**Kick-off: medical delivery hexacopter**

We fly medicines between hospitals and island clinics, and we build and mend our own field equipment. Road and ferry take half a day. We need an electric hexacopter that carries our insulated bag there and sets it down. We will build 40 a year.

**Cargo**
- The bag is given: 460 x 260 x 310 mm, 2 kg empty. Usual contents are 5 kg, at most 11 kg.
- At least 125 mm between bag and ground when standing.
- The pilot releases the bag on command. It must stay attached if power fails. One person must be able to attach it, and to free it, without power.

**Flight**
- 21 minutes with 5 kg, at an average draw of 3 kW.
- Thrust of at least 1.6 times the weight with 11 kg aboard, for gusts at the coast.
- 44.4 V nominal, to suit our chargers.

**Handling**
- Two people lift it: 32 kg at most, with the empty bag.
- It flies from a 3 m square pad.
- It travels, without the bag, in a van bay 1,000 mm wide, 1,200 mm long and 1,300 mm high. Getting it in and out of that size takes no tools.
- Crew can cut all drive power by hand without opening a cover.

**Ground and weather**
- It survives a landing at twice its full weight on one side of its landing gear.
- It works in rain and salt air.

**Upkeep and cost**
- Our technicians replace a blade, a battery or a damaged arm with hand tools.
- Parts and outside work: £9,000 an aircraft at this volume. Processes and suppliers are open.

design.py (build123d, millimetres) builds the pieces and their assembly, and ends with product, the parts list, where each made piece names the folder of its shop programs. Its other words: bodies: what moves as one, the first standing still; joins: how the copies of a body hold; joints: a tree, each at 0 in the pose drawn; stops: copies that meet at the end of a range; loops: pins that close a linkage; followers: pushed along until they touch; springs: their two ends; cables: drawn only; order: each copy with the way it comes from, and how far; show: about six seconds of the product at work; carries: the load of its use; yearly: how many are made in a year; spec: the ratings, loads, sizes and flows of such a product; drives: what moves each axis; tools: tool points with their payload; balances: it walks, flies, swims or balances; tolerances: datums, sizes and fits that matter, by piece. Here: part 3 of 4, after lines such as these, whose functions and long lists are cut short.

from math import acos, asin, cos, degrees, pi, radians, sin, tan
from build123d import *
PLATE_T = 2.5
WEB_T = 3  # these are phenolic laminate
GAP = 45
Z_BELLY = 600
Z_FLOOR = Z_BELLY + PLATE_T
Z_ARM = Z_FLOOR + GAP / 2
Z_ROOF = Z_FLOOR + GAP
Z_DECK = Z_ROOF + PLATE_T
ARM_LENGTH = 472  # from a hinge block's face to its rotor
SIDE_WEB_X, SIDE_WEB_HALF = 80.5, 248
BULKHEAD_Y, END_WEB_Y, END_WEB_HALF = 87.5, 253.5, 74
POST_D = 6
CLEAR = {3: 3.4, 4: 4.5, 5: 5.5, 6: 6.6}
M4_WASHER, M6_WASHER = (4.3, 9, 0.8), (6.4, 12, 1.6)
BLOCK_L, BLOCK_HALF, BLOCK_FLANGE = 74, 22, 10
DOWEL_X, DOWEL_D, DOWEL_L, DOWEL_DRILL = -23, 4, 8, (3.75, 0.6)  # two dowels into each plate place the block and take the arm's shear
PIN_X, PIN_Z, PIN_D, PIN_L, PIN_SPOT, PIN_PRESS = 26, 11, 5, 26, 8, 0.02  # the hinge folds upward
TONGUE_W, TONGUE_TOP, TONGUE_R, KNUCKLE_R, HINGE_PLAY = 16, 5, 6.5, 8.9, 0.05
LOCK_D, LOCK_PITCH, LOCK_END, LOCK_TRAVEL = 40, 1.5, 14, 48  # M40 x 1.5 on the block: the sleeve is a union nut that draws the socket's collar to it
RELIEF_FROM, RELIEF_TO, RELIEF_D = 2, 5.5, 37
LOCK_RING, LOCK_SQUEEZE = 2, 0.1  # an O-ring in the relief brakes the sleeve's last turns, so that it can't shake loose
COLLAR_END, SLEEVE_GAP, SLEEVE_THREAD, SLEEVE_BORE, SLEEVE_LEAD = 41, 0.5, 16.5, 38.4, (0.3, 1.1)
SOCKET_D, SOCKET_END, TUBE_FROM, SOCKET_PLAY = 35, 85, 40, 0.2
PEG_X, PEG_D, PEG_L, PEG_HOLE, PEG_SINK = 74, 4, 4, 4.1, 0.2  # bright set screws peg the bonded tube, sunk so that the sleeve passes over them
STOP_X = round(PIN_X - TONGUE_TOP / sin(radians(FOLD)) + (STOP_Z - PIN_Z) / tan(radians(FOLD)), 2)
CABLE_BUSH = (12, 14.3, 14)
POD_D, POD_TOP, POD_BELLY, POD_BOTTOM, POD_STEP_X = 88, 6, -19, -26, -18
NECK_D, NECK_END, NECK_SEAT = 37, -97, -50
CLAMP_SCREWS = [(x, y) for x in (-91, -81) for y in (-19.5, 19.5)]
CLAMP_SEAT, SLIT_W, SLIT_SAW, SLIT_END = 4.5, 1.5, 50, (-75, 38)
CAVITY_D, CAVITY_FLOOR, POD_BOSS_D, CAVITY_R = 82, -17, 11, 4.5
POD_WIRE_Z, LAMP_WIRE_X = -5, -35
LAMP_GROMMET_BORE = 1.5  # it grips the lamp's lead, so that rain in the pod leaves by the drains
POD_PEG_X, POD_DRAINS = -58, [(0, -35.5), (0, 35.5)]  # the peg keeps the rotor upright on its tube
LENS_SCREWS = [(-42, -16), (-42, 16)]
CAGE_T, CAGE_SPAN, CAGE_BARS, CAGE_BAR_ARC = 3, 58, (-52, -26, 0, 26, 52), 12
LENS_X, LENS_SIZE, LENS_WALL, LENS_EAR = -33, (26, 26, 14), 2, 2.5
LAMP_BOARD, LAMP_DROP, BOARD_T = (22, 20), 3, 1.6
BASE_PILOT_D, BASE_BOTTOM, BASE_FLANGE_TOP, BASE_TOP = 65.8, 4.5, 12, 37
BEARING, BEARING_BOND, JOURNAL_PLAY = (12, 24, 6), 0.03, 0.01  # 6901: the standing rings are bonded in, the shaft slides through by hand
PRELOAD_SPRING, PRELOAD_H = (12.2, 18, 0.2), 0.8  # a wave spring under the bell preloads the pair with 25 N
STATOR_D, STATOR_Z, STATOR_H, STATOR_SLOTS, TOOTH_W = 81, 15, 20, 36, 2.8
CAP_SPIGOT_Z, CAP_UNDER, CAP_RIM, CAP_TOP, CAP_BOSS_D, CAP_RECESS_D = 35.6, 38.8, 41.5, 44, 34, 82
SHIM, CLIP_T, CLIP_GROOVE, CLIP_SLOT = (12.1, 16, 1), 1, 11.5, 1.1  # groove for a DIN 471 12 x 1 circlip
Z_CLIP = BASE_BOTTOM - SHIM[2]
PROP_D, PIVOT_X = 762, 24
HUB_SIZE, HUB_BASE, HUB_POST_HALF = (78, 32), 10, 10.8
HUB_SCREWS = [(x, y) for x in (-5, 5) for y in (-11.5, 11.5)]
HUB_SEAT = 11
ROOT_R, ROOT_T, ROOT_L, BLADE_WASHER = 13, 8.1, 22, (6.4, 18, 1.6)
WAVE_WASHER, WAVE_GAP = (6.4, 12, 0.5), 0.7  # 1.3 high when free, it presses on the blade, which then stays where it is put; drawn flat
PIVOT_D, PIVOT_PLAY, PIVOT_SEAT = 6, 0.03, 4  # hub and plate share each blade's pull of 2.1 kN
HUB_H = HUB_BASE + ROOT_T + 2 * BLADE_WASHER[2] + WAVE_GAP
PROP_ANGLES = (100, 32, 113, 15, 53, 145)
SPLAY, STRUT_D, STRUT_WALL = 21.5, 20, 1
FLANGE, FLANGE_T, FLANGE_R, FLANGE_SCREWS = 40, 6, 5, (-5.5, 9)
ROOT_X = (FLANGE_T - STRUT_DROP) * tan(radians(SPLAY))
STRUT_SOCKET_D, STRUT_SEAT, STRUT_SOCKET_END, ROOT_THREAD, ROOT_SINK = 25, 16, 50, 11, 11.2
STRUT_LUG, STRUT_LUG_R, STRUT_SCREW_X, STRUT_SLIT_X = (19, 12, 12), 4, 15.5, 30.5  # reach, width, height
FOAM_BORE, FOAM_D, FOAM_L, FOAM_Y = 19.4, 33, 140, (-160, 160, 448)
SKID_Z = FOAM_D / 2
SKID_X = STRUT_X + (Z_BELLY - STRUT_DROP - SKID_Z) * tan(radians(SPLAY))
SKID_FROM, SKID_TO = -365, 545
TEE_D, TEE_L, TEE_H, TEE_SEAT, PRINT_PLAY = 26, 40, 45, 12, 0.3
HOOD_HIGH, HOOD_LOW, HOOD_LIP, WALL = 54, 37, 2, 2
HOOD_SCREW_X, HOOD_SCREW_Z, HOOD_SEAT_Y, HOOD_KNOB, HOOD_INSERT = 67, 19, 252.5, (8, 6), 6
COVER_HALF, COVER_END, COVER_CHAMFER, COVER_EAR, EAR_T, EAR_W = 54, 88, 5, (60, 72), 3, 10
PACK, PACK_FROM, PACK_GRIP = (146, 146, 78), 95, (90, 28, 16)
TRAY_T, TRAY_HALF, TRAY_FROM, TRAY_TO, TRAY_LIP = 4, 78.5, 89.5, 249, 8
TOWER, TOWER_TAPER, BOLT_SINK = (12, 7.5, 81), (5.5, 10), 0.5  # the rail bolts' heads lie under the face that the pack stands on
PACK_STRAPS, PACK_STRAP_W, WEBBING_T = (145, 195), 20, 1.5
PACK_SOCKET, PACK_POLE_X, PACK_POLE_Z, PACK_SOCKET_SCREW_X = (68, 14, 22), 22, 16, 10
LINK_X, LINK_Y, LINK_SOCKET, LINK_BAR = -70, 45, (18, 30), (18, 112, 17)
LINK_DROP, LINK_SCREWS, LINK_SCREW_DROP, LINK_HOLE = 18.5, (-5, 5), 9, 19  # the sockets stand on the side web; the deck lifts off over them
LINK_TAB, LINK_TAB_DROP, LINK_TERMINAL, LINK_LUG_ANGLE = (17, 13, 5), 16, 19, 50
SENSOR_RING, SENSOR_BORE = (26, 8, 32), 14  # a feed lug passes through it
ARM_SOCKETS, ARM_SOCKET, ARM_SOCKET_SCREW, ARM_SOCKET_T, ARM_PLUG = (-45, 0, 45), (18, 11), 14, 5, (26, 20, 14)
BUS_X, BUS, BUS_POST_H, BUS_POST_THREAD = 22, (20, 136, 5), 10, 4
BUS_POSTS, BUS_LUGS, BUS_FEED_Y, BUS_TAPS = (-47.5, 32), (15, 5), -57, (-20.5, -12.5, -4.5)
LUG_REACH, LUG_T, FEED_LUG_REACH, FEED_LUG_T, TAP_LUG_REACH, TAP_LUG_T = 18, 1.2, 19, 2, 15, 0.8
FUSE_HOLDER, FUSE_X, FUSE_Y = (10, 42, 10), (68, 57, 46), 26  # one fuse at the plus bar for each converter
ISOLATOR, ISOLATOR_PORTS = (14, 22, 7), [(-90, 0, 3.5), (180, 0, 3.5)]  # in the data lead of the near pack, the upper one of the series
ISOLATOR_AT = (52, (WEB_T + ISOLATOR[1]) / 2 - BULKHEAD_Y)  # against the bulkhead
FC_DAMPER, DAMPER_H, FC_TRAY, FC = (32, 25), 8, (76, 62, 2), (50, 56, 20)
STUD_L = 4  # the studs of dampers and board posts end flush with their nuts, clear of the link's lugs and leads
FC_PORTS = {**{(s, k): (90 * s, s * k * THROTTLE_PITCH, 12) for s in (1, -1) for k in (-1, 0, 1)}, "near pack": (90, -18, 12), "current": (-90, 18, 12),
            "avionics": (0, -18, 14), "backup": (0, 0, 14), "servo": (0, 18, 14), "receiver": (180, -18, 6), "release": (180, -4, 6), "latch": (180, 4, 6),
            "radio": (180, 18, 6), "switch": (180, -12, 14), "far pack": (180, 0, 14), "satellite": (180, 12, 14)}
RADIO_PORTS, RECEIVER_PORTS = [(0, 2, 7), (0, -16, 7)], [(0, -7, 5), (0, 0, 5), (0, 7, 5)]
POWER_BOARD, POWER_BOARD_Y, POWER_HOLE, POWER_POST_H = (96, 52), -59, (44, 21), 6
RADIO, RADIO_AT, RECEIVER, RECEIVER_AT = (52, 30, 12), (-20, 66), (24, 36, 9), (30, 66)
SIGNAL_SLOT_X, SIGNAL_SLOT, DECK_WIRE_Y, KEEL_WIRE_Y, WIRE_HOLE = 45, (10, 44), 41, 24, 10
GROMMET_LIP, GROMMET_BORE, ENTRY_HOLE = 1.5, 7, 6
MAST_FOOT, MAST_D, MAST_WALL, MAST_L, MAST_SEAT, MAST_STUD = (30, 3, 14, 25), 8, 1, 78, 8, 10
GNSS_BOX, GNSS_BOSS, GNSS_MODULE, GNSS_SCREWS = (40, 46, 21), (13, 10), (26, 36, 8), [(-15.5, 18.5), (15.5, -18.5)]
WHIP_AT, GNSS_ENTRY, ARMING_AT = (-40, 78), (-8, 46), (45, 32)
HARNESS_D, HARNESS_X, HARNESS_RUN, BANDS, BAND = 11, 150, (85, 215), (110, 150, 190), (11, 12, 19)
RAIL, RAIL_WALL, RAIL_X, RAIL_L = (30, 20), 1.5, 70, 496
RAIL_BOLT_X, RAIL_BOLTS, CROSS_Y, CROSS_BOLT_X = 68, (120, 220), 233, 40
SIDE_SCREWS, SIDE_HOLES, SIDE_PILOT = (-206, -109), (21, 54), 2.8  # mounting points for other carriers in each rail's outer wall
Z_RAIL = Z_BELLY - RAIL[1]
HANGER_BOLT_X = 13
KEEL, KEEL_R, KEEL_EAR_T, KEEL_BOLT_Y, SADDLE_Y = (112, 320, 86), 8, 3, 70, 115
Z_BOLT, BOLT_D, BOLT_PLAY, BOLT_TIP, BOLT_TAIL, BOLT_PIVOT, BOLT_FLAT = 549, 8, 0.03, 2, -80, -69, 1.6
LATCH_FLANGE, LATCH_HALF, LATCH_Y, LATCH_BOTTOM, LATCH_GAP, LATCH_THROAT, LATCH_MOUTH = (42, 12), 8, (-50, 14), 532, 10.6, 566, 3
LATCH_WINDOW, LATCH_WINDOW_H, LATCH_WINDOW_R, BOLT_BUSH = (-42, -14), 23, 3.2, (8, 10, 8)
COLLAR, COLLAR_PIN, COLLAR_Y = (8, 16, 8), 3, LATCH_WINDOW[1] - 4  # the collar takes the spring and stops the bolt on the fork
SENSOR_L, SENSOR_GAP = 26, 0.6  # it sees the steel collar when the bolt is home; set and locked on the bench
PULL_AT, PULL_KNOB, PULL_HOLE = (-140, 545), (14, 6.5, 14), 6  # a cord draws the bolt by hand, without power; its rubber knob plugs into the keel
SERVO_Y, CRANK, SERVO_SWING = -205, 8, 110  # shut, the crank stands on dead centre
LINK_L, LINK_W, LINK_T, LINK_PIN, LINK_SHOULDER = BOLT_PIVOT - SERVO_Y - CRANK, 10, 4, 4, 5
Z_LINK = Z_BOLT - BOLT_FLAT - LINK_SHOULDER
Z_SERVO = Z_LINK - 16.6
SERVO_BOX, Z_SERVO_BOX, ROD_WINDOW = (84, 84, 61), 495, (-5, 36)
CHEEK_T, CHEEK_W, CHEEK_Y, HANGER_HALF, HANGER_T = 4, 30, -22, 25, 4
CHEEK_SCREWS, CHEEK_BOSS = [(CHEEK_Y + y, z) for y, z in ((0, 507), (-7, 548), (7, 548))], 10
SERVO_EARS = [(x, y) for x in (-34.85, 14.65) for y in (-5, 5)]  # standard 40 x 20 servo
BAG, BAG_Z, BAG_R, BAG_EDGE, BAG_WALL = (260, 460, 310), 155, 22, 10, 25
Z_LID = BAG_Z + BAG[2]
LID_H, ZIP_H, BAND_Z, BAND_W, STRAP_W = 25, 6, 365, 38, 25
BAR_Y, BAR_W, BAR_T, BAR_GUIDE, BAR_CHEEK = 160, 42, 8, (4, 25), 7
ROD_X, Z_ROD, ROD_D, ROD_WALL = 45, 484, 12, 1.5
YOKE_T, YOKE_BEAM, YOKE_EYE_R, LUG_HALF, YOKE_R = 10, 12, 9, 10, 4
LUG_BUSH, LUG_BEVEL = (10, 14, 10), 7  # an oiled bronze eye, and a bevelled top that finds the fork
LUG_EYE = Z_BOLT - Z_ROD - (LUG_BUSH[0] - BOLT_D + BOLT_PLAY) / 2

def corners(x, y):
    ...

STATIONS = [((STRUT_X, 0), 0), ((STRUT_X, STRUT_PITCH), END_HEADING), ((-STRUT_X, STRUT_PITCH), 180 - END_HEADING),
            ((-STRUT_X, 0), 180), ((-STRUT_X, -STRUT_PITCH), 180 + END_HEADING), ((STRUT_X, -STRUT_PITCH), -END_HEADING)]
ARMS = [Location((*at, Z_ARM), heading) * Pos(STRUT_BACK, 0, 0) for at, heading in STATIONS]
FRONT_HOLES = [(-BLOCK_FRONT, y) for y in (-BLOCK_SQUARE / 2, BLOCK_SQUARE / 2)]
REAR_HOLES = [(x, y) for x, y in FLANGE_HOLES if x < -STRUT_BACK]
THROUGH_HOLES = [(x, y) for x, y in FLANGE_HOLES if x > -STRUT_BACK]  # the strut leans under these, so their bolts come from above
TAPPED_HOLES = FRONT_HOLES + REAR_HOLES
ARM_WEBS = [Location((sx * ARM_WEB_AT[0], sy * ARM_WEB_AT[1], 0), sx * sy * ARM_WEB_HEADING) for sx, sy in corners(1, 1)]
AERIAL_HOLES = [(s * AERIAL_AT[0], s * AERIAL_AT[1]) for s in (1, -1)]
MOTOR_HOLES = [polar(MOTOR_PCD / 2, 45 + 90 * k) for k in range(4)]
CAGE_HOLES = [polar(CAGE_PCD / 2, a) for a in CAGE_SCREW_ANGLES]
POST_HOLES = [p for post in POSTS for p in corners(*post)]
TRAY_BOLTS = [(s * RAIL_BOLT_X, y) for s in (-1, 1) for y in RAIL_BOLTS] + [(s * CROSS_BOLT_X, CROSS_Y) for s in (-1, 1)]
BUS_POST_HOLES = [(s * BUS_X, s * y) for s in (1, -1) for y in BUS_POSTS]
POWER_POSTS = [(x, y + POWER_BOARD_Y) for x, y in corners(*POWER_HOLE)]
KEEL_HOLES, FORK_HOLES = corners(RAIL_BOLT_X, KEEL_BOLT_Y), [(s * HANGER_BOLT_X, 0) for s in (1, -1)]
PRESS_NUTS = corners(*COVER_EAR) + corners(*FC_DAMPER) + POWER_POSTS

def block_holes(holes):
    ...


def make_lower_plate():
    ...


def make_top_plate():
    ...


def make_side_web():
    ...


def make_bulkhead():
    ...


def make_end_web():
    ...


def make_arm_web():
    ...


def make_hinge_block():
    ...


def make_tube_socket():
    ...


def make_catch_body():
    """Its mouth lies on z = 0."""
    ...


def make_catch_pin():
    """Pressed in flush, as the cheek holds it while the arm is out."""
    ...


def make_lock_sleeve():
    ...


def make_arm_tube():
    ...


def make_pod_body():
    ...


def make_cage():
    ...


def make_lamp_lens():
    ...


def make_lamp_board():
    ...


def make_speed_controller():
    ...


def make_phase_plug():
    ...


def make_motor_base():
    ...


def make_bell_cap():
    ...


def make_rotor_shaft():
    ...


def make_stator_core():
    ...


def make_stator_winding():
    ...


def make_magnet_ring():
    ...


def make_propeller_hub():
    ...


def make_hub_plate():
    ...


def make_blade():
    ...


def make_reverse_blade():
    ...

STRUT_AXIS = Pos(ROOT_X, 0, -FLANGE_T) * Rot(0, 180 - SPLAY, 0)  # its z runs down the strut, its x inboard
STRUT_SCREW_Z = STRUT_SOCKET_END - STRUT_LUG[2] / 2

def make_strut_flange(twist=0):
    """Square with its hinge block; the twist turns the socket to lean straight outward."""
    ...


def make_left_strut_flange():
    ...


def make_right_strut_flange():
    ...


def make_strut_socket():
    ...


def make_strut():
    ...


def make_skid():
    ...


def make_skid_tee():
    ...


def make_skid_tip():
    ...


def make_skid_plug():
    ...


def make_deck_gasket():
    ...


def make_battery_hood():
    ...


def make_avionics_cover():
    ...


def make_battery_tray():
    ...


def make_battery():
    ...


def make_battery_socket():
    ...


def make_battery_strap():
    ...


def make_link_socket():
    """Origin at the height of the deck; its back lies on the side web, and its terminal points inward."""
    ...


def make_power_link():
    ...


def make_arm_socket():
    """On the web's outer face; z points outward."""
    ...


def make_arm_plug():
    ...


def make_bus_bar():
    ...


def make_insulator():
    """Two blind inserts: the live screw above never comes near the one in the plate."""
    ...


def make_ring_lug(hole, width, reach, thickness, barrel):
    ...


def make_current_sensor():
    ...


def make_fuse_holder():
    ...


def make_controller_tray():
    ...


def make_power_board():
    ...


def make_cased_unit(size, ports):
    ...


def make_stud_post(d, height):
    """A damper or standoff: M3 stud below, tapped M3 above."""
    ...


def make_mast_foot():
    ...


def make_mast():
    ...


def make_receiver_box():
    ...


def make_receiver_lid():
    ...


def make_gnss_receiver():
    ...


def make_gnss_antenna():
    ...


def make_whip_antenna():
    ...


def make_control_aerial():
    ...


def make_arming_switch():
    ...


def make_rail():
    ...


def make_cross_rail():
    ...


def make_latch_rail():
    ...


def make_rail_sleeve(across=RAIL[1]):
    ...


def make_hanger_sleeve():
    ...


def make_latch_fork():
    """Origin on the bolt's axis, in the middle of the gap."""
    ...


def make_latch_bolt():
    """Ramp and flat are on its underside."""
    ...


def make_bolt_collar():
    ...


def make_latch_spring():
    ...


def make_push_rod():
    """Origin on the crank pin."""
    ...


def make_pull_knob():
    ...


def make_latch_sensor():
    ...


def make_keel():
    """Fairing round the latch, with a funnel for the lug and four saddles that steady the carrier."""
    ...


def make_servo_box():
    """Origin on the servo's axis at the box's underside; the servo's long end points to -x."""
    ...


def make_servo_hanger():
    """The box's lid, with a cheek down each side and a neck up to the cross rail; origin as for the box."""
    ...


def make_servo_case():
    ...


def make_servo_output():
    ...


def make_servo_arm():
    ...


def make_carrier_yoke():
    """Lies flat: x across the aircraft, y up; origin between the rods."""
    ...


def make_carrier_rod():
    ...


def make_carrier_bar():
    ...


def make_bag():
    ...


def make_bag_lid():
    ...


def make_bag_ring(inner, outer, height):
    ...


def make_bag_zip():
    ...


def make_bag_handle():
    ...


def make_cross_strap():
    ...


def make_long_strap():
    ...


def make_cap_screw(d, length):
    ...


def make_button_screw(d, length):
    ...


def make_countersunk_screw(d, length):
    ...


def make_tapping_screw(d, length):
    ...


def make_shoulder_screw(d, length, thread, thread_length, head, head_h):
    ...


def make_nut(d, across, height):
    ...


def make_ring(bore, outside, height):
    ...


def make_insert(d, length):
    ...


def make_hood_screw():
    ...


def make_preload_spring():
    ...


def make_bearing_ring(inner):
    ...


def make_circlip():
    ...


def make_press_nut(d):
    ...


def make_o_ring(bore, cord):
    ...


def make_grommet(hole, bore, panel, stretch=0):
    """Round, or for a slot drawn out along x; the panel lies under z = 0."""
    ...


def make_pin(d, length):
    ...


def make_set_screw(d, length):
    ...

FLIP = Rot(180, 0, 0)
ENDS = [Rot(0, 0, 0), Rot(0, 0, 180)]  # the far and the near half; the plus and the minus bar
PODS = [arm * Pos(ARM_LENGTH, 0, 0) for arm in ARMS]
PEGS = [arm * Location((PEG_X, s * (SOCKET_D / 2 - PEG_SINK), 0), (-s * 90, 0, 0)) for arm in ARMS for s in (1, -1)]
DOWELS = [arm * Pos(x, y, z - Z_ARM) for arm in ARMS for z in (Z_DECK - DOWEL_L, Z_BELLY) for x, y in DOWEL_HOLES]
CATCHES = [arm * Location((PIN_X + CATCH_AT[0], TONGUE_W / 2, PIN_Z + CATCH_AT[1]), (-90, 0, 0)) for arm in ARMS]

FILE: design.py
BUSHES = [arm * Location((x, 0, z), (0, 90, 0)) for arm in ARMS for x, z in ((-BLOCK_FLANGE, 0), (STOP_X - CABLE_BUSH[2], 0), (ARM_LENGTH + NECK_SEAT, POD_WIRE_Z))]
PROPS = [Location(pod.position, angle) for pod, angle in zip(PODS, PROP_ANGLES)]
Z_PIVOT = CAP_TOP + HUB_BASE
PIVOTS = [prop * Rot(0, 0, turn) * Pos(PIVOT_X, 0, Z_PIVOT) for prop in PROPS for turn in (0, 180)]
BLADES = [pivot * Pos(0, 0, BLADE_WASHER[2] + ROOT_T / 2) for pivot in PIVOTS]
BEARING_SEATS = [pod * Pos(0, 0, z) for pod in PODS for z in (BASE_BOTTOM, BASE_TOP - BEARING[2])]
FEET = [Location((x, y, Z_BELLY), 0 if x > 0 else 180) for (x, y), _ in STATIONS]
FLANGES = [Location((*at, Z_BELLY), heading) for at, heading in STATIONS]
SKIDS = [Location((s * SKID_X, 0, SKID_Z), (0, -s * SPLAY, 0)) for s in (1, -1)]
TEES = [SKIDS[x < 0] * Pos(0, y, 0) for (x, y), _ in STATIONS]
WEB_FACE = SIDE_WEB_X + WEB_T / 2
SOCKET_Y = [ARM_SOCKETS[k] for k in (1, 2, 2, 1, 0, 0)]
# On both sides each socket's plus pole lies toward the far end, where its red lead arrives, so that any arm fits any socket
SOCKETS = [Location(Plane((s * WEB_FACE, y, Z_ARM), (0, 1, 0), (s, 0, 0))) for s, y in zip((1, 1, -1, -1, -1, 1), SOCKET_Y)]
Z_BUS = Z_FLOOR + BUS_POST_H + BUS[2]
LUGS = [end * Location((BUS_X, y + dy, Z_BUS), turn) for end in ENDS for y in ARM_SOCKETS for dy, turn in zip(BUS_LUGS, (0, 180))]
TAP_LUGS = [end * Pos(BUS_X, y, Z_BUS) for end in ENDS for y in BUS_TAPS]
FEED_LUGS = [Location((BUS_X, BUS_FEED_Y, Z_BUS), -90), Location((-BUS_X, -BUS_FEED_Y, Z_BUS), 45)]
FEED_LUGS += [Location((LINK_X + LINK_TERMINAL, s * LINK_Y, Z_DECK - LINK_TAB_DROP), -s * LINK_LUG_ANGLE) for s in (1, -1)]
Z_PACK = Z_FLOOR + TRAY_T
Z_COVER = Z_DECK + HOOD_HIGH
COVER_STUDS = [Pos(0, 0, Z_COVER - WALL - 2) * FLIP, Pos(*WHIP_AT, Z_COVER - WALL) * FLIP]
Z_FC = Z_DECK + DAMPER_H + FC_TRAY[2]
Z_POWER = Z_DECK + POWER_POST_H + BOARD_T
Z_GNSS = Z_COVER + MAST_SEAT + MAST_L
SERVO = Pos(0, SERVO_Y, Z_SERVO)
CRANK_PIN, BOLT_PIN = (0, SERVO_Y + CRANK, Z_LINK), (0, BOLT_PIVOT, Z_BOLT - BOLT_FLAT)
Z_SENSOR = Z_BOLT - COLLAR[1] / 2 - SENSOR_GAP
PULL = Location((KEEL[0] / 2, *PULL_AT), (0, 90, 0))
FRAME_BOLTS = [end * Pos(x, y, 0) for end in ENDS for x, y in TRAY_BOLTS]
RAIL_SLEEVES = FRAME_BOLTS + [Pos(s * x, 0, 0) for x in (CROSS_BOLT_X, HANGER_BOLT_X) for s in (1, -1)] + [Pos(x, y, 0) for x, y in KEEL_HOLES]
CARRIER = [Pos(0, s * BAR_Y, 0) for s in (1, -1)]

if __name__ == "__main__":
    side_web, bulkhead, end_web, arm_web = make_side_web(), make_bulkhead(), make_end_web(), make_arm_web()
    block, pin, socket, sleeve, tube, peg = make_hinge_block(), make_pin(PIN_D, PIN_L), make_tube_socket(), make_lock_sleeve(), make_arm_tube(), make_set_screw(PEG_D, PEG_L)
    dowel, catch_body, catch_pin, band = make_pin(DOWEL_D, DOWEL_L), make_catch_body(), make_catch_pin(), make_ring(*BAND)
    phase_plug, preload_spring, bolt_bush = make_phase_plug(), make_preload_spring(), make_ring(*BOLT_BUSH)
    tap_lug, fuse_holder, aerial, hood_screw = make_ring_lug(3.2, 6, TAP_LUG_REACH, TAP_LUG_T, 3.4), make_fuse_holder(), make_control_aerial(), make_hood_screw()
    pod_body, cage, lens, lamp, esc = make_pod_body(), make_cage(), make_lamp_lens(), make_lamp_board(), make_speed_controller()
    base, core, winding, magnets, cap, shaft = make_motor_base(), make_stator_core(), make_stator_winding(), make_magnet_ring(), make_bell_cap(), make_rotor_shaft()
    inner_ring, outer_ring = make_bearing_ring(inner=True), make_bearing_ring(inner=False)
    hub, hub_plate, blade, reverse_blade = make_propeller_hub(), make_hub_plate(), make_blade(), make_reverse_blade()
    flange, left_flange, right_flange = make_strut_flange(), make_left_strut_flange(), make_right_strut_flange()
    strut_socket, strut, tee, skid, tip, skid_plug = make_strut_socket(), make_strut(), make_skid_tee(), make_skid(), make_skid_tip(), make_skid_plug()
    hood, tray, battery, battery_socket, battery_strap = make_battery_hood(), make_battery_tray(), make_battery(), make_battery_socket(), make_battery_strap()
    arm_socket, arm_plug, bus_bar, link_socket = make_arm_socket(), make_arm_plug(), make_bus_bar(), make_link_socket()
    lug, feed_lug = make_ring_lug(4.3, 9, LUG_REACH, LUG_T, 5.6), make_ring_lug(5.3, 13, FEED_LUG_REACH, FEED_LUG_T, 9.5)
    rail, cross_rail, rod, bar, handle, cross_strap = make_rail(), make_cross_rail(), make_carrier_rod(), make_carrier_bar(), make_bag_handle(), make_cross_strap()
    post, bus_post, damper, board_post = make_ring(3, POST_D, GAP), make_insulator(), make_stud_post(8, DAMPER_H), make_stud_post(5.5, POWER_POST_H)
    foam, blade_washer, cover_washer, insert = make_ring(FOAM_BORE, FOAM_D, FOAM_L), make_ring(*BLADE_WASHER), make_ring(*M6_WASHER), make_insert(4, HOOD_INSERT)
    shim, circlip, bush, rail_sleeve, hanger_sleeve = make_ring(*SHIM), make_circlip(), make_ring(*CABLE_BUSH), make_rail_sleeve(), make_hanger_sleeve()
    m3_nut, m4_nut, m6_nut, press_nut = make_nut(3, 5.5, 4), make_nut(4, 7, 5), make_nut(6, 10, 3.2), make_press_nut(3)
    keel_nut, fork_nut, keel_washer, wave_washer, lock_ring = make_press_nut(4), make_press_nut(5), make_ring(*M4_WASHER), make_ring(*WAVE_WASHER), make_o_ring(RELIEF_D, LOCK_RING)
    floor_grommet, slot_grommet = make_grommet(WIRE_HOLE, GROMMET_BORE, PLATE_T), make_grommet(SIGNAL_SLOT[0], GROMMET_BORE, PLATE_T, SIGNAL_SLOT[1] - SIGNAL_SLOT[0])
    lamp_grommet = make_grommet(CLEAR[4], LAMP_GROMMET_BORE, CAVITY_FLOOR - POD_BELLY)
    pivot_screw, rod_screw = make_shoulder_screw(PIVOT_D - PIVOT_PLAY, 20, 5, 6, 10, 4.5), make_shoulder_screw(LINK_PIN, LINK_SHOULDER, 3, 4, 7, 3)
    cap_m3x12, cap_m3x16, cap_m4x16, cap_m4x30, cap_m4x55, cap_m5x40 = (make_cap_screw(*size) for size in ((3, 12), (3, 16), (4, 16), (4, 30), (4, 55), (5, 40)))
    m3x6, m3x8, m3x10, m3x35, m4x6, m4x10, m4x30, m4x40, m5x8 = (make_button_screw(*size) for size in ((3, 6), (3, 8), (3, 10), (3, 35), (4, 6), (4, 10), (4, 30), (4, 40), (5, 8)))
    sunk_m3x10, sunk_m4x35, sunk_m5x14 = (make_countersunk_screw(*size) for size in ((3, 10), (4, 35), (5, 14)))
    st29, st29_long, st35 = (make_tapping_screw(*size) for size in ((2.9, 9.5), (2.9, 13), (3.5, 9.5)))

    assembly = Compound(children=[
        Pos(0, 0, Z_BELLY) * make_lower_plate(),  # Lower plate-1
        Pos(0, 0, Z_ROOF) * make_top_plate(),  # Top plate-1
        *[end * Location(Plane((SIDE_WEB_X, 0, Z_ARM), (0, 1, 0), (1, 0, 0))) * side_web for end in ENDS],  # Side web
        *[end * Location((0, BULKHEAD_Y, Z_ARM), (90, 0, 0)) * bulkhead for end in ENDS],  # Bulkhead
        *[end * Location((0, END_WEB_Y, Z_ARM), (90, 0, 0)) * end_web for end in ENDS],  # End web
        *[place * Location((0, 0, Z_ARM), (90, 0, 0)) * arm_web for place in ARM_WEBS],  # Arm web
        *[Pos(x, y, Z_FLOOR) * post for x, y in POST_HOLES],  # Frame post
        *[Pos(x, y, Z_BELLY) * FLIP * m3x10 for x, y in POST_HOLES],  # Lower post screw
        *[Pos(x, y, Z_DECK) * m3x10 for x, y in POST_HOLES],  # Upper post screw
        *[Pos(x, y, Z_ROOF) * FLIP * press_nut for x, y in PRESS_NUTS],  # Press nut
        *[Pos(x, y, Z_FLOOR) * keel_nut for x, y in KEEL_HOLES],  # Keel nut
        *[Pos(x, y, Z_FLOOR) * fork_nut for x, y in FORK_HOLES],  # Fork nut
        *[Pos(0, s * KEEL_WIRE_Y, Z_FLOOR) * floor_grommet for s in (1, -1)],  # Floor grommet

        *[Location((s * SIGNAL_SLOT_X, 0, Z_DECK), 90) * slot_grommet for s in (1, -1)],  # Slot grommet
        Pos(0, DECK_WIRE_Y, Z_DECK) * make_grommet(WIRE_HOLE, GROMMET_BORE, PLATE_T, WIRE_HOLE),  # Deck grommet-1
        Pos(*GNSS_ENTRY, Z_COVER) * make_grommet(ENTRY_HOLE, 3, WALL),  # Cover grommet-1
        *[arm * block for arm in ARMS],  # Hinge block
        *[place * dowel for place in DOWELS],  # Block dowel
        *[Pos(x, y, Z_DECK) * m4x10 for x, y in block_holes(TAPPED_HOLES)],  # Upper block screw
        *[Pos(x, y, Z_DECK) * cap_m4x55 for x, y in block_holes(THROUGH_HOLES)],  # Through bolt
        *[Pos(x, y, Z_BELLY) * FLIP * m4x10 for x, y in block_holes(FRONT_HOLES)],  # Lower block screw
        *[arm * Location((PIN_X, PIN_L / 2, PIN_Z), (90, 0, 0)) * pin for arm in ARMS],  # Hinge pin
        *[arm * socket for arm in ARMS],  # Tube socket
        *[place * catch_body for place in CATCHES],  # Catch body
        *[place * Pos(0, 0, HINGE_PLAY) * catch_pin for place in CATCHES],  # Catch pin
        *[arm * Location((RELIEF_FROM + LOCK_RING / 2, 0, 0), (0, 90, 0)) * lock_ring for arm in ARMS],  # Lock ring
        *[arm * Location((SLEEVE_GAP, 0, 0), (0, 90, 0)) * sleeve for arm in ARMS],  # Lock sleeve
        *[arm * tube for arm in ARMS],  # Arm tube
        *[place * peg for place in PEGS],  # Tube peg
        *[place * bush for place in BUSHES],  # Cable bush
        *[pod * pod_body for pod in PODS],  # Pod body
        *[pod * Pos(POD_PEG_X, 0, -SOCKET_D / 2) * FLIP * peg for pod in PODS],  # Pod peg
        *[pod * Pos(x, y, CLAMP_SEAT) * cap_m3x12 for pod in PODS for x, y in CLAMP_SCREWS],  # Clamp screw
        *[pod * Pos(LAMP_WIRE_X, 0, CAVITY_FLOOR) * lamp_grommet for pod in PODS],  # Lamp grommet
        *[pod * Pos(0, 0, CAVITY_FLOOR) * esc for pod in PODS],  # Speed controller
        *[pod * cage for pod in PODS],  # Cage
        *[pod * Pos(x, y, POD_BOTTOM - CAGE_T) * FLIP * m3x8 for pod in PODS for x, y in CAGE_HOLES],  # Cage screw
        *[pod * Pos(0, 0, POD_BELLY) * lens for pod in PODS],  # Lamp lens
        *[pod * Pos(LENS_X, 0, POD_BELLY - LAMP_DROP) * FLIP * lamp for pod in PODS],  # Lamp board
        *[pod * Pos(x, y, POD_BELLY - LENS_EAR) * FLIP * m3x8 for pod in PODS for x, y in LENS_SCREWS],  # Lens screw
        *[pod * base for pod in PODS],  # Motor base
        *[pod * Pos(x, y, POD_BELLY) * FLIP * cap_m4x30 for pod in PODS for x, y in MOTOR_HOLES],  # Motor screw
        *[pod * Pos(0, 0, STATOR_Z) * core for pod in PODS],  # Stator core
        *[pod * Pos(0, 0, STATOR_Z) * winding for pod in PODS],  # Stator winding
        *[pod * phase_plug for pod in PODS],  # Phase plug
        *[seat * outer_ring for seat in BEARING_SEATS],  # Bearing outer ring
        *[seat * inner_ring for seat in BEARING_SEATS],  # Bearing inner ring
        *[prop * shaft for prop in PROPS],  # Rotor shaft
        *[prop * cap for prop in PROPS],  # Bell cap
        *[prop * magnets for prop in PROPS],  # Magnet ring
        *[prop * Pos(0, 0, z) * shim for prop in PROPS for z in (Z_CLIP, BASE_TOP)],  # Shaft shim
        *[prop * Pos(0, 0, CAP_UNDER - PRELOAD_H) * preload_spring for prop in PROPS],  # Preload spring
        *[prop * Pos(0, 0, Z_CLIP) * circlip for prop in PROPS],  # Shaft circlip
        *[prop * Pos(0, 0, CAP_TOP) * hub for prop in PROPS],  # Propeller hub
        *[prop * Pos(x, y, CAP_TOP + HUB_SEAT) * cap_m3x16 for prop in PROPS for x, y in HUB_SCREWS],  # Hub screw
        *[prop * Pos(0, 0, CAP_TOP + HUB_H) * hub_plate for prop in PROPS],  # Hub plate
        *[pivot * Pos(0, 0, -PIVOT_SEAT) * pivot_screw for pivot in PIVOTS],  # Blade pivot
        *[pivot * Pos(0, 0, z) * blade_washer for pivot in PIVOTS for z in (0, BLADE_WASHER[2] + ROOT_T)],  # Blade washer
        *[pivot * Pos(0, 0, 2 * BLADE_WASHER[2] + ROOT_T) * wave_washer for pivot in PIVOTS],  # Wave washer
        *[place * blade for k, place in enumerate(BLADES) if k // 2 % 2 == 0],  # Blade
        *[place * reverse_blade for k, place in enumerate(BLADES) if k // 2 % 2 == 1],  # Reverse blade
        *[place * flange for place in FLANGES[0::3]],  # Strut flange
        *[place * right_flange for place in FLANGES[1::3]],  # Right strut flange
        *[place * left_flange for place in FLANGES[2::3]],  # Left strut flange
        *[Pos(x, y, Z_BELLY - FLANGE_T) * FLIP * cap_m4x16 for x, y in block_holes(REAR_HOLES)],  # Flange screw
        *[place * STRUT_AXIS * strut_socket for place in FEET],  # Strut socket
        *[place * Pos(ROOT_X + u, 0, 0) * sunk_m5x14 for place in FEET for u in FLANGE_SCREWS],  # Root screw
        *[place * STRUT_AXIS * Location((STRUT_SCREW_X, STRUT_LUG[1] / 2, STRUT_SCREW_Z), (-90, 0, 0)) * cap_m3x12 for place in FEET],  # Strut clamp screw
        *[place * STRUT_AXIS * Pos(0, 0, STRUT_SEAT) * strut for place in FEET],  # Strut
        *[place * tee for place in TEES],  # Skid tee
        *[place * Location((TEE_D / 2 + 0.5, 0, 0), (0, 90, 0)) * m3x35 for place in TEES],  # Tee bolt
        *[place * Location((-TEE_D / 2 - 0.5, 0, 0), (0, -90, 0)) * m3_nut for place in TEES],  # Tee nut
        *[place * skid for place in SKIDS],  # Skid
        *[Pos(s * SKID_X, SKID_TO, SKID_Z) * tip for s in (1, -1)],  # Skid tip
        *[place * Location((0, SKID_FROM, 0), (-90, 0, 0)) * skid_plug for place in SKIDS],  # Skid plug
        *[place * Location((0, y + FOAM_L / 2, 0), (90, 0, 0)) * foam for place in SKIDS for y in FOAM_Y],  # Foam sleeve
        *[place * arm_socket for place in SOCKETS],  # Arm socket
        *[place * Pos(s * ARM_SOCKET_SCREW, 0, -WEB_T) * FLIP * m3x8 for place in SOCKETS for s in (1, -1)],  # Socket screw
        *[place * Pos(0, 0, ARM_SOCKET_T) * arm_plug for place in SOCKETS],  # Arm plug
        *[Location((x, y + BAND[2] / 2, Z_ARM), (90, 0, 0)) * band for at in BANDS for x, y in corners(HARNESS_X, at)],  # Harness band
        *[Pos(x, y, Z_FLOOR) * bus_post for x, y in BUS_POST_HOLES],  # Insulating post
        *[Pos(x, y, Z_BELLY) * FLIP * m3x6 for x, y in BUS_POST_HOLES],  # Lower bus screw
        *[Pos(x, y, Z_BUS) * m3x8 for x, y in BUS_POST_HOLES],  # Upper bus screw
        *[end * Pos(BUS_X, 0, Z_BUS - BUS[2]) * bus_bar for end in ENDS],  # Bus bar
        *[place * lug for place in LUGS],  # Branch lug
        *[place * Pos(0, 0, LUG_T) * m4x6 for place in LUGS],  # Lug screw
        *[place * tap_lug for place in TAP_LUGS],  # Tap lug
        *[place * Pos(0, 0, TAP_LUG_T) * m3x6 for place in TAP_LUGS],  # Tap screw
        *[Pos(x, FUSE_Y, Z_FLOOR) * fuse_holder for x in FUSE_X],  # Tap fuse
        Pos(*ISOLATOR_AT, Z_FLOOR) * make_cased_unit(ISOLATOR, ISOLATOR_PORTS),  # Data isolator-1
        *[place * feed_lug for place in FEED_LUGS],  # Feed lug
        *[place * Pos(0, 0, FEED_LUG_T) * m5x8 for place in FEED_LUGS],  # Feed screw
        Pos(-PACK_POLE_X, (WEB_T + SENSOR_RING[1]) / 2 - BULKHEAD_Y, Z_FLOOR) * make_current_sensor(),  # Current sensor-1
        *[end * Pos(0, 0, Z_FLOOR) * tray for end in ENDS],  # Battery tray
        *[end * Location((s * HOOD_SCREW_X, TRAY_TO, Z_DECK + HOOD_SCREW_Z), (-90, 0, 0)) * insert for end in ENDS for s in (1, -1)],  # Hood insert
        *[end * Pos(0, PACK_FROM, Z_PACK) * battery_socket for end in ENDS],  # Battery socket
        *[end * Pos(s * PACK_SOCKET_SCREW_X, PACK_FROM + PACK_SOCKET[1] / 2, Z_FLOOR) * FLIP * sunk_m3x10 for end in ENDS for s in (1, -1)],  # Battery socket screw
        *[end * Pos(0, PACK_FROM, Z_PACK) * battery for end in ENDS],  # Battery
        *[end * Pos(0, y, Z_FLOOR + WEBBING_T + PRINT_PLAY) * battery_strap for end in ENDS for y in PACK_STRAPS],  # Battery strap
        *[end * Pos(0, 0, Z_DECK) * hood for end in ENDS],  # Battery hood
        *[end * Location((s * HOOD_SCREW_X, HOOD_SEAT_Y, Z_DECK + HOOD_SCREW_Z), (-90, 0, 0)) * hood_screw for end in ENDS for s in (1, -1)],  # Hood screw
        *[Pos(x, y, Z_DECK + EAR_T) * m3x8 for x, y in corners(*COVER_EAR)],  # Ear screw
        Pos(0, 0, Z_DECK) * make_deck_gasket(),  # Deck gasket-1
        *[Pos(LINK_X, s * LINK_Y, Z_DECK) * link_socket for s in (1, -1)],  # Link socket
        *[Location((-WEB_FACE, s * LINK_Y + y, Z_DECK - LINK_SCREW_DROP), (0, -90, 0)) * m3x8 for s in (1, -1) for y in LINK_SCREWS],  # Link socket screw
        Pos(LINK_X, 0, Z_DECK + LINK_SOCKET[1]) * make_power_link(),  # Power link-1
        *[Pos(x, y, Z_DECK) * damper for x, y in corners(*FC_DAMPER)],  # Damper
        Pos(0, 0, Z_DECK + DAMPER_H) * make_controller_tray(),  # Controller tray-1
        *[Pos(x, y, Z_FC) * m3x6 for x, y in corners(*FC_DAMPER)],  # Damper screw
        Pos(0, 0, Z_FC) * make_cased_unit(FC, FC_PORTS.values()),  # Flight controller-1
        *[Pos(x, y, Z_DECK) * board_post for x, y in POWER_POSTS],  # Board post
        Pos(0, POWER_BOARD_Y, Z_POWER - BOARD_T) * make_power_board(),  # Power board-1
        *[Pos(x, y, Z_POWER) * m3x6 for x, y in POWER_POSTS],  # Board screw
        Pos(*RADIO_AT, Z_DECK) * make_cased_unit(RADIO, RADIO_PORTS),  # Telemetry radio-1
        Pos(*RECEIVER_AT, Z_DECK) * make_cased_unit(RECEIVER, RECEIVER_PORTS),  # Control receiver-1
        *[Pos(x, y, Z_BELLY) * FLIP * aerial for x, y in AERIAL_HOLES],  # Control aerial
        *[Pos(x, y, Z_FLOOR) * m6_nut for x, y in AERIAL_HOLES],  # Aerial nut
        Pos(0, 0, Z_DECK) * make_avionics_cover(),  # Avionics cover-1
        Location((COVER_HALF, ARMING_AT[0], Z_DECK + ARMING_AT[1]), (0, 90, 0)) * make_arming_switch(),  # Arming switch-1
        Location((COVER_HALF, ARMING_AT[0], Z_DECK + ARMING_AT[1]), (0, 90, 0)) * make_nut(7, 10, 1.8),  # Switch nut-1
        Pos(*WHIP_AT, Z_COVER) * make_whip_antenna(),  # Whip antenna-1
        *[place * cover_washer for place in COVER_STUDS],  # Cover washer
        *[place * Pos(0, 0, M6_WASHER[2]) * m6_nut for place in COVER_STUDS],  # Cover nut
        Pos(0, 0, Z_COVER) * make_mast_foot(),  # Mast foot-1
        Pos(0, 0, Z_COVER + MAST_SEAT) * make_mast(),  # Mast-1
        Pos(0, 0, Z_GNSS) * make_receiver_box(),  # Receiver box-1
        Pos(0, 0, Z_GNSS + WALL) * make_gnss_receiver(),  # Satellite receiver-1
        Pos(0, 0, Z_GNSS + GNSS_BOX[2]) * make_receiver_lid(),  # Receiver lid-1
        *[Pos(x, y, Z_GNSS + GNSS_BOX[2] + WALL) * st29 for x, y in GNSS_SCREWS],  # Lid screw
        Pos(0, 0, Z_GNSS + GNSS_BOX[2] + WALL) * make_gnss_antenna(),  # Satellite antenna-1
        *[end * Pos(RAIL_X, 0, Z_RAIL + RAIL[1] / 2) * rail for end in ENDS],  # Rail
        *[end * Location((RAIL_X + RAIL[0] / 2, y, Z_RAIL + RAIL[1] / 2), (0, 90, 0)) * st35 for end in ENDS for y in SIDE_SCREWS],  # Rail side screw
        *[end * Pos(0, CROSS_Y, Z_RAIL + RAIL[1] / 2) * cross_rail for end in ENDS],  # Cross rail
        Pos(0, 0, Z_RAIL + RAIL[1] / 2) * make_latch_rail(),  # Latch rail-1
        *[place * Pos(0, 0, Z_BELLY) * rail_sleeve for place in RAIL_SLEEVES],  # Rail sleeve
        *[Location((s * HANGER_BOLT_X, -CROSS_Y - RAIL[0] / 2, Z_RAIL + RAIL[1] / 2), (90, 0, 0)) * hanger_sleeve for s in (1, -1)],  # Hanger sleeve
        *[place * Pos(0, 0, Z_PACK - BOLT_SINK) * sunk_m4x35 for place in FRAME_BOLTS],  # Rail bolt
        *[place * Pos(0, 0, Z_RAIL) * FLIP * m4_nut for place in FRAME_BOLTS],  # Rail nut
        *[Pos(s * CROSS_BOLT_X, 0, Z_FLOOR) * m4x30 for s in (1, -1)],  # Latch rail bolt
        *[Pos(s * CROSS_BOLT_X, 0, Z_RAIL) * FLIP * m4_nut for s in (1, -1)],  # Latch rail nut
        Pos(0, 0, Z_BOLT) * make_latch_fork(),  # Latch fork-1
        *[Pos(x, y, Z_RAIL - LATCH_FLANGE[1]) * FLIP * cap_m5x40 for x, y in FORK_HOLES],  # Fork bolt
        *[Location((0, y, Z_BOLT), (-90, 0, 0)) * bolt_bush for y in (LATCH_WINDOW[1] + 0.3, LATCH_Y[0])],  # Bolt bush
        Pos(0, COLLAR_Y, Z_SENSOR) * FLIP * make_latch_sensor(),  # Latch sensor-1
        Pos(0, COLLAR_Y, LATCH_BOTTOM) * FLIP * make_nut(5, 8, 2.5),  # Sensor nut-1
        Pos(0, 0, Z_BOLT) * make_latch_bolt(),  # Latch bolt-1
        Pos(0, COLLAR_Y, Z_BOLT) * make_bolt_collar(),  # Bolt collar-1
        Location((-COLLAR[1] / 2, COLLAR_Y, Z_BOLT), (0, 90, 0)) * make_pin(COLLAR_PIN, COLLAR[1]),  # Collar pin-1
        Location((0, LATCH_WINDOW[0], Z_BOLT), (-90, 0, 0)) * make_latch_spring(),  # Latch spring-1
        Location(CRANK_PIN, 90) * Pos(0, 0, 0.1) * make_push_rod(),  # Push rod-1
        *[place * rod_screw for place in (Pos(*CRANK_PIN), Pos(*BOLT_PIN) * FLIP)],  # Rod pivot
        SERVO * make_servo_case(),  # Servo case-1
        SERVO * make_servo_output(),  # Servo output-1
        SERVO * Rot(0, 0, 90) * make_servo_arm(),  # Servo arm-1
        *[SERVO * Pos(x, y, 2.5) * st35 for x, y in SERVO_EARS],  # Servo screw
        Pos(0, SERVO_Y, Z_SERVO_BOX) * make_servo_box(),  # Servo box-1
        Pos(0, SERVO_Y, Z_SERVO_BOX) * make_servo_hanger(),  # Servo hanger-1
        *[Location((s * (SERVO_BOX[0] / 2 + CHEEK_T), SERVO_Y + y, z), (0, s * 90, 0)) * st29_long for s in (1, -1) for y, z in CHEEK_SCREWS],  # Cheek screw
        *[Location((s * HANGER_BOLT_X, -CROSS_Y - RAIL[0] / 2 - HANGER_T, Z_RAIL + RAIL[1] / 2), (90, 0, 0)) * m4x40 for s in (1, -1)],  # Hanger bolt
        *[Location((s * HANGER_BOLT_X, RAIL[0] / 2 - CROSS_Y, Z_RAIL + RAIL[1] / 2), (-90, 0, 0)) * keel_nut for s in (1, -1)],  # Hanger nut
        Pos(0, 0, Z_RAIL) * make_keel(),  # Keel-1
        PULL * make_pull_knob(),  # Pull knob-1
        *[Pos(x, y, Z_RAIL - KEEL_EAR_T) * FLIP * keel_washer for x, y in KEEL_HOLES],  # Keel washer
        *[Pos(x, y, Z_RAIL - KEEL_EAR_T - M4_WASHER[2]) * FLIP * m4x30 for x, y in KEEL_HOLES],  # Keel screw
        Location((0, 0, Z_ROD), (90, 0, 0)) * make_carrier_yoke(),  # Carrier yoke-1
        Location((0, YOKE_T / 2, Z_ROD + LUG_EYE), (90, 0, 0)) * make_ring(*LUG_BUSH),  # Lug bush-1
        *[Location((s * ROD_X, 0, Z_ROD), (90, 0, 0)) * rod for s in (1, -1)],  # Carrier rod
        *[place * Pos(0, 0, Z_LID) * bar for place in CARRIER],  # Carrier bar
        Pos(0, 0, BAG_Z) * make_bag(),  # Bag-1
        Pos(0, 0, Z_LID - LID_H - ZIP_H) * make_bag_zip(),  # Bag zip-1
        Pos(0, 0, Z_LID - LID_H) * make_bag_lid(),  # Bag lid-1
        Pos(0, 0, BAND_Z) * make_bag_ring(0, WEBBING_T, BAND_W),  # Bag band-1
        *[end * Pos(BAG[0] / 2 + WEBBING_T, 0, BAND_Z) * handle for end in ENDS],  # Bag handle
        *[place * cross_strap for place in CARRIER],  # Cross strap
        Location() * make_long_strap(),  # Long strap-1
    ])


# ======================================================================== Product
def named(piece, count, first=1):
    return [f"{piece}-{k}" for k in range(first, first + count)]


def of_arm(i, piece, count=1):
    """The copies of a piece that belong to arm i (0 to 5)."""
    return named(piece, count, i * count + 1)


def blade_name(k):
    return f"{'Reverse blade' if k // 2 % 2 else 'Blade'}-{k // 4 * 2 + k % 2 + 1}"


def flange_name(i):
    return f"{('Strut flange', 'Right strut flange', 'Left strut flange')[i % 3]}-{i // 3 + 1}"


def point(place, x=0, y=0, z=0):
    return [round(v, 4) for v in (place * Pos(x, y, z)).position]


def way(place, x=0, y=0, z=0):
    return [round(v, 6) for v in (place * Pos(x, y, z)).position - place.position]


def made(piece, material, finish, **more):
    return {piece: {"folder": piece.lower().replace(" ", "_"), "material": material, "finish": finish, **more}}


def bought(piece, name, material=None, finish=None, grams=None, **more):
    given = {"material": material, "finish": finish, "grams": grams}
    return {piece: {"bought": name, **{k: v for k, v in given.items() if v}, **more}}


def thread(male, d, pitch, start, end):
    return {"male": male, "d": d, "pitch": pitch, "from": list(start), "to": list(end)}


LAMINATE, ALLOY, TUBING, NYLON = "phenolic laminate", "aluminium 6061-T6", "aluminium 7075-T6", "PA12"
CARBON, ANODISED, BLACK, GREY = "#232428 plastic", "#1d1d22 anodised", "#1c1c1f plastic", "#8d96a6 plastic"
MOTOR_KIT = "frameless brushless outrunner motor kit 8120, 36 slots, 42 poles, 100 KV, 44.4 V, 3 kW, with 3-pole phase plug"
CATCH_NAME = "stainless smooth-bodied spring plunger 4 x 11, pin 2.8, stroke 2.5, 3 to 8 N"
SERVO_NAME = "waterproof digital servo 40 x 20, steel gears, 5 V, 2.8 N m, with a clamping aluminium arm"
BAG_NAME = "insulated medical carrier bag, medium, 460 x 260 x 310"
STUD_THREADS = lambda height: [thread(True, 3, 0.5, (0, 0, 0), (0, 0, -STUD_L)), thread(False, 3, 0.5, (0, 0, height), (0, 0, height - 5))]
# Screws in metal without a lock nut, and both kinds of shoulder screw, are fitted with medium thread locker; the hood screws run dry.
# The sleeves' threads and shoulders are greased.
SCREWS = {"ISO7380 M3x6": ["Lower bus screw", "Damper screw", "Board screw", "Tap screw"],
          "ISO7380 M3x8": ["Cage screw", "Lens screw", "Socket screw", "Upper bus screw", "Link socket screw", "Ear screw"],
          "ISO7380 M3x10": ["Lower post screw", "Upper post screw"], "ISO7380 M3x35": ["Tee bolt"], "ISO7380 M4x6": ["Lug screw"],
          "ISO7380 M4x10": ["Upper block screw", "Lower block screw"], "ISO7380 M4x30": ["Latch rail bolt", "Keel screw"],
          "ISO7380 M4x40": ["Hanger bolt"], "ISO7380 M5x8": ["Feed screw"], "ISO4762 M5x40": ["Fork bolt"], "ISO4762 M4x55": ["Through bolt"],
          "ISO4762 M3x12": ["Clamp screw", "Strut clamp screw"], "ISO4762 M3x16": ["Hub screw"], "ISO4762 M4x16": ["Flange screw"], "ISO4762 M4x30": ["Motor screw"],
          "ISO10642 M3x10": ["Battery socket screw"], "ISO10642 M4x35": ["Rail bolt"], "ISO10642 M5x14": ["Root screw"],
          "TAPPING 2.9x9.5": ["Lid screw"], "TAPPING 2.9x13": ["Cheek screw"], "TAPPING 3.5x9.5": ["Servo screw", "Rail side screw"],
          "ISO10511 M3": ["Tee nut"], "ISO10511 M4": ["Rail nut", "Latch rail nut"], "ISO4035 M6": ["Cover nut", "Aerial nut"], "ISO7089 M6": ["Cover washer"],
          "CLINCH M3": ["Press nut"], "CLINCH M4": ["Keel nut", "Hanger nut"], "CLINCH M5": ["Fork nut"], "ISO7089 M4": ["Keel washer"], "ISO4035 M5x0.5": ["Sensor nut"],
          "INSERT M4x6": ["Hood insert"], "DIN137 M6": ["Wave washer"], "ISO4026 M4x4": ["Pod peg"], "ORING 37x2": ["Lock ring"],
          "ISO2338 5x26": ["Hinge pin"], "ISO2338 4x8": ["Block dowel"], "ISO2338 3x16": ["Collar pin"],
          "BEARING 6901": ["Bearing outer ring", "Bearing inner ring"]}

pieces = {piece: {"bought": size} for size, names in SCREWS.items() for piece in names}

for entry in [
    *[made(piece, LAMINATE, CARBON) for piece in ("Side web", "Bulkhead", "End web", "Arm web", "Controller tray")],
    *[made(piece, ALLOY, "#232428 anodised") for piece in ("Lower plate", "Top plate")],
    *[made(piece, TUBING, ANODISED) for piece in ("Arm tube", "Strut", "Skid", "Mast", "Carrier rod")],
    *[made(piece, ALLOY, ANODISED) for piece in ("Tube socket", "Pod body", "Motor base", "Bell cap", "Propeller hub", "Hub plate", "Strut flange", "Left strut flange",
                                                 "Right strut flange", "Strut socket", "Mast foot", "Rail", "Cross rail", "Latch rail", "Latch fork", "Push rod", "Carrier yoke")],
    made("Hinge block", ALLOY, ANODISED, threads=[thread(True, LOCK_D, LOCK_PITCH, (RELIEF_TO, 0, 0), (LOCK_END, 0, 0))]),
    made("Lock sleeve", ALLOY, ANODISED, threads=[thread(False, LOCK_D, LOCK_PITCH, (0, 0, RELIEF_TO - SLEEVE_GAP), (0, 0, SLEEVE_THREAD))]),
    made("Latch spring", "stainless steel 304", "stainless steel"),
    made("Deck gasket", "foam", "black rubber"),
    *[made(piece, ALLOY, "aluminium") for piece in ("Rail sleeve", "Hanger sleeve")],
    *[made(piece, "stainless steel 303", "stainless steel") for piece in ("Rotor shaft", "Latch bolt")],
    *[made(piece, NYLON, BLACK) for piece in ("Cage", "Skid tee", "Skid tip", "Battery tray", "Keel", "Servo box", "Servo hanger", "Receiver lid")],
    *[made(piece, NYLON, GREY) for piece in ("Battery hood", "Avionics cover")],
    *[made(piece, NYLON, "#4a4d57 plastic") for piece in ("Receiver box", "Carrier bar")],
    made("Lamp lens", "PETG", "#8cf59a plastic"),
    made("Bus bar", "copper", "tin"),
    made("Lamp board", "FR4", "green"),
    made("Power board", "FR4", "green"),
    bought("Stator core", MOTOR_KIT, "electrical steel", "blackened steel", 270),
    bought("Stator winding", MOTOR_KIT, "copper", "copper", 130),
    bought("Magnet ring", MOTOR_KIT, "steel and NdFeB", "#26262c paint", 140),
    bought("Phase plug", MOTOR_KIT, "nylon and brass", "#e0b020 plastic", 6),
    bought("Speed controller", "potted field-oriented speed controller 12S, 80 A, 120 A peak, with potted-in leads, phase socket and 5 V lamp output", "potted board", BLACK, 95),
    bought("Preload spring", "wave spring washer 12 x 18 x 0.2, for 12 mm shaft, 25 N", "spring steel", "bright steel", 0.216, flexible=True),
    bought("Tube peg", "ISO4026 M4x4", finish="stainless steel"),
    bought("Catch body", CATCH_NAME, "stainless steel", "stainless steel", 0.5),
    bought("Catch pin", CATCH_NAME, "hardened stainless steel", "stainless steel", 0.25),
    bought("Harness band", "self-fusing tape 19 wide, wound on an 11 mm braid", "rubber", "black rubber", 0.4),
    bought("Hood screw", "captive knurled panel screw M4 x 10, head 8 x 6", "stainless steel", "blackened steel", 3, threads=[thread(True, 4, 0.7, (0, 0, -4), (0, 0, -10))]),
    bought("Bolt bush", "wrapped composite bush 8 x 10 x 8", "mild steel strip with sintered bronze and PTFE lining", "tin-plated steel", 1.7),
    bought("Lug bush", "sintered bronze bush 10 x 14 x 10, oil-soaked", "sintered bronze", "bronze", 5),
    bought("Bolt collar", "shaft collar DIN 705 B 8 x 16 x 8, with cross hole", "mild steel", "zinc steel", 9),
    bought("Pull knob", "rubber pull knob 14 with a plug stem for a 6 mm hole, for 1.5 mm cord", "rubber EPDM", "#d2452f rubber", 2),
    bought("Blade", "folding propeller blade 30 x 8 inch, anticlockwise", "carbon-filled nylon", "#33353c plastic", 66),
    bought("Reverse blade", "folding propeller blade 30 x 8 inch, clockwise", "carbon-filled nylon", "#33353c plastic", 66),
    bought("Blade pivot", "precision shoulder screw 6 x 20, M5 x 6, hardened stainless", "stainless steel 416", "stainless steel", 7.5, threads=[thread(True, 5, 0.8, (0, 0, 0), (0, 0, -6))]),
    bought("Blade washer", "large nylon washer DIN 9021 M6, 6.4 x 18 x 1.6", "pa6", BLACK, 0.4),
    bought("Rod pivot", "stainless shoulder screw 4 x 5, M3 x 4", "stainless steel", "stainless steel", 1.6, threads=[thread(True, 3, 0.5, (0, 0, 0), (0, 0, -4))]),
    bought("Shaft shim", "shim ring 12 x 16 x 1, stainless", "stainless steel", "stainless steel", 0.7),
    bought("Shaft circlip", "shaft circlip DIN 471 12 x 1, groove 11.5 x 1.1, stainless", "stainless spring steel", "stainless steel", 0.5),
    bought("Cable bush", "rubber cable bush (sleeve grommet) for a 14 mm hole, 12 x 14", "rubber", "black rubber", 0.8),
    bought("Floor grommet", "rubber grommet for a 10 mm hole, 10 x 7, 2.5 mm panel", "rubber", "black rubber", 0.5, flexible=True),
    bought("Cover grommet", "rubber grommet for a 6 mm hole, 6 x 3, 2 mm panel", "rubber", "black rubber", 0.3, flexible=True),
    bought("Lamp grommet", "rubber grommet for a 4.5 mm hole, 4.5 x 1.5, 2 mm panel", "rubber", "black rubber", 0.2, flexible=True),
    bought("Deck grommet", "oval rubber grommet for a 20 x 10 slot, 2.5 mm panel", "rubber", "black rubber", 0.8, flexible=True),
    bought("Slot grommet", "oval rubber grommet for a 44 x 10 slot, 2.5 mm panel", "rubber", "black rubber", 1.5, flexible=True),
    bought("Frame post", "aluminium round spacer M3 x 45, threaded, outside 6", "aluminium", ANODISED, 2.6, threads=[thread(False, 3, 0.5, (0, 0, 0), (0, 0, GAP))]),
    bought("Insulating post", "standoff insulator 9 x 10 with two blind brass inserts M3", "polyester and brass", "#b02020 plastic", 1.5,
           threads=[thread(False, 3, 0.5, (0, 0, 0), (0, 0, BUS_POST_THREAD)), thread(False, 3, 0.5, (0, 0, BUS_POST_H), (0, 0, BUS_POST_H - BUS_POST_THREAD))]),
    bought("Board post", "brass standoff M3 x 6, male-female, stud 4 long", "brass", "brass", 1.2, threads=STUD_THREADS(POWER_POST_H)),
    bought("Damper", "vibration damper 8 x 8, stud M3 x 4 and tapped hole", "steel and rubber", "black rubber", 1.5, threads=STUD_THREADS(DAMPER_H)),
    bought("Foam sleeve", "foam skid sleeve 20 x 33 x 140", "foam", "#35363b rubber", 8),
    bought("Skid plug", "tube end plug for tube dia. 20 x 1", "nylon", BLACK, 2.5),
    bought("Arm socket", "keyed panel socket with brass inserts M3, 2 power poles 150 A and 4 signal pins", "nylon and brass", "#e0b020 plastic", 12,
           threads=[thread(False, 3, 0.5, (s * ARM_SOCKET_SCREW, 0, 0), (s * ARM_SOCKET_SCREW, 0, ARM_SOCKET_T)) for s in (1, -1)]),
    bought("Arm plug", "keyed latching cable plug with removable contacts, 2 power poles 150 A and 4 signal pins", "nylon and brass", BLACK, 14),
    bought("Branch lug", "tubular cable lug 6 mm2, M4", "copper", "tin", 2.5),
    bought("Tap lug", "crimp ring terminal 0.5 to 1 mm2, M3", "copper", "tin", 0.5),
    bought("Tap fuse", "in-line fuse holder with ceramic fuse 6.3 x 32, 2 A, breaking 10 kA at 125 V DC", "nylon and brass", BLACK, 8),
    bought("Data isolator", "galvanic isolator for a CAN data line, with its own isolated supply, 5 V 0.3 W", "cased board", BLACK, 4),
    bought("Feed lug", "tubular cable lug 25 mm2, M5", "copper", "tin", 8),
    bought("Current sensor", "Hall current sensor, ring type with a 14 mm window, 500 A, 5 V", "plastic case", "#2a55b0 plastic", 18),
    bought("Battery", "hard-cased lithium polymer battery pack 6S 22.2 V 30 Ah, 15 C, with handle, fuse, protection board, thermistor and data pins", "lithium polymer", "#2b2d33 plastic", 3700),
    bought("Battery socket", "blade battery socket with crimp tails, 2 poles 200 A, 450 A for 10 s, and 4 data pins", "nylon and copper", BLACK, 40,
           threads=[thread(False, 3, 0.5, (s * PACK_SOCKET_SCREW_X, PACK_SOCKET[1] / 2, 0), (s * PACK_SOCKET_SCREW_X, PACK_SOCKET[1] / 2, 8)) for s in (1, -1)]),
    bought("Battery strap", "hook-and-loop battery strap 20 x 550", "fabric", "#b02020 fabric", 10),
    bought("Link socket", "single-pole chassis socket 8 mm with M5 terminal and brass inserts M3, 200 A, 450 A for 10 s", "nylon and copper", BLACK, 36,
           threads=[thread(False, 5, 0.8, (LINK_TERMINAL, 0, -LINK_TAB_DROP), (LINK_TERMINAL, 0, -LINK_TAB_DROP - LINK_TAB[2])),
                    *[thread(False, 3, 0.5, (-LINK_SOCKET[0] / 2, y, -LINK_SCREW_DROP), (6 - LINK_SOCKET[0] / 2, y, -LINK_SCREW_DROP)) for y in LINK_SCREWS]]),
    bought("Power link", "anti-spark shorting plug, main disconnect switch, 200 A, 450 A for 10 s", "nylon and copper", "#d2452f plastic", 70),
    bought("Flight controller", "flight controller with two inertial units and two barometers, 5 V 3 W", "cased board", "#e07020 plastic", 70),
    bought("Telemetry radio", "telemetry radio 868 MHz, 5 V 4 W", "cased board", "aluminium", 25),
    bought("Control receiver", "radio control receiver 2.4 GHz with two aerial sockets, 5 V 0.5 W", "cased board", BLACK, 12),
    bought("Satellite receiver", "satellite receiver with compass and SMA socket, 5 V 0.6 W", "cased board", "aluminium", 18,
           threads=[thread(True, 6.35, 0.706, (0, 0, GNSS_BOX[2]), (0, 0, GNSS_BOX[2] + 6))]),
    bought("Satellite antenna", "helical satellite antenna 27 x 54, SMA", "plastic case", "#2b2d36 plastic", 20, threads=[thread(False, 6.35, 0.706, (0, 0, 0), (0, 0, 7))]),
    bought("Whip antenna", "whip antenna 868 MHz with M6 bulkhead stud", "sheathed wire", BLACK, 6, threads=[thread(True, 6, 1, (0, 0, 0), (0, 0, -8))]),
    bought("Control aerial", "sleeve dipole antenna 2.4 GHz with M6 bulkhead stud", "sheathed wire", BLACK, 6, threads=[thread(True, 6, 1, (0, 0, 0), (0, 0, -8))]),
    bought("Arming switch", "panel push button 7 mm, arming, 5 V", "plastic and brass", BLACK, 4, threads=[thread(True, 7, 0.75, (0, 0, -WALL), (0, 0, 3))]),
    bought("Switch nut", "panel nut M7 x 0.75", "brass", "nickel", 0.6, threads=[thread(False, 7, 0.75, (0, 0, 0), (0, 0, 1.8))]),
    bought("Latch sensor", "inductive proximity switch M5 x 0.5, 5 V, range 1.5 mm", "stainless steel", "stainless steel", 4, threads=[thread(True, 5, 0.5, (0, 0, 0), (0, 0, SENSOR_L))]),
    bought("Servo case", SERVO_NAME, "pa6, glass-filled", BLACK, 58.8),
    bought("Servo output", SERVO_NAME, "brass", "brass", 1.2),
    bought("Servo arm", SERVO_NAME, "aluminium", "aluminium", 2, threads=[thread(False, 3, 0.5, (CRANK, 0, 12.1), (CRANK, 0, 16.6))]),
    bought("Bag", BAG_NAME, "coated insulating panels", "#e8dc4a plastic", 1500),
    bought("Bag lid", BAG_NAME, "coated insulating panels", "#e8dc4a plastic", 350),
    bought("Bag zip", BAG_NAME, "nylon", "#2e2c33 plastic", 40),
    bought("Bag band", BAG_NAME, "fabric", "#2e2c33 fabric", 50),
    bought("Bag handle", BAG_NAME, "fabric", "#2e2c33 fabric", 15),
    bought("Cross strap", "webbing strap 25 x 1200 with side-release buckle", "fabric", "#222126 fabric", 36),
    bought("Long strap", "webbing strap 25 x 1600 with side-release buckle", "fabric", "#222126 fabric", 46),
]:
    pieces.update(entry)

UP, DOWN = [0, 0, 1], [0, 0, -1]
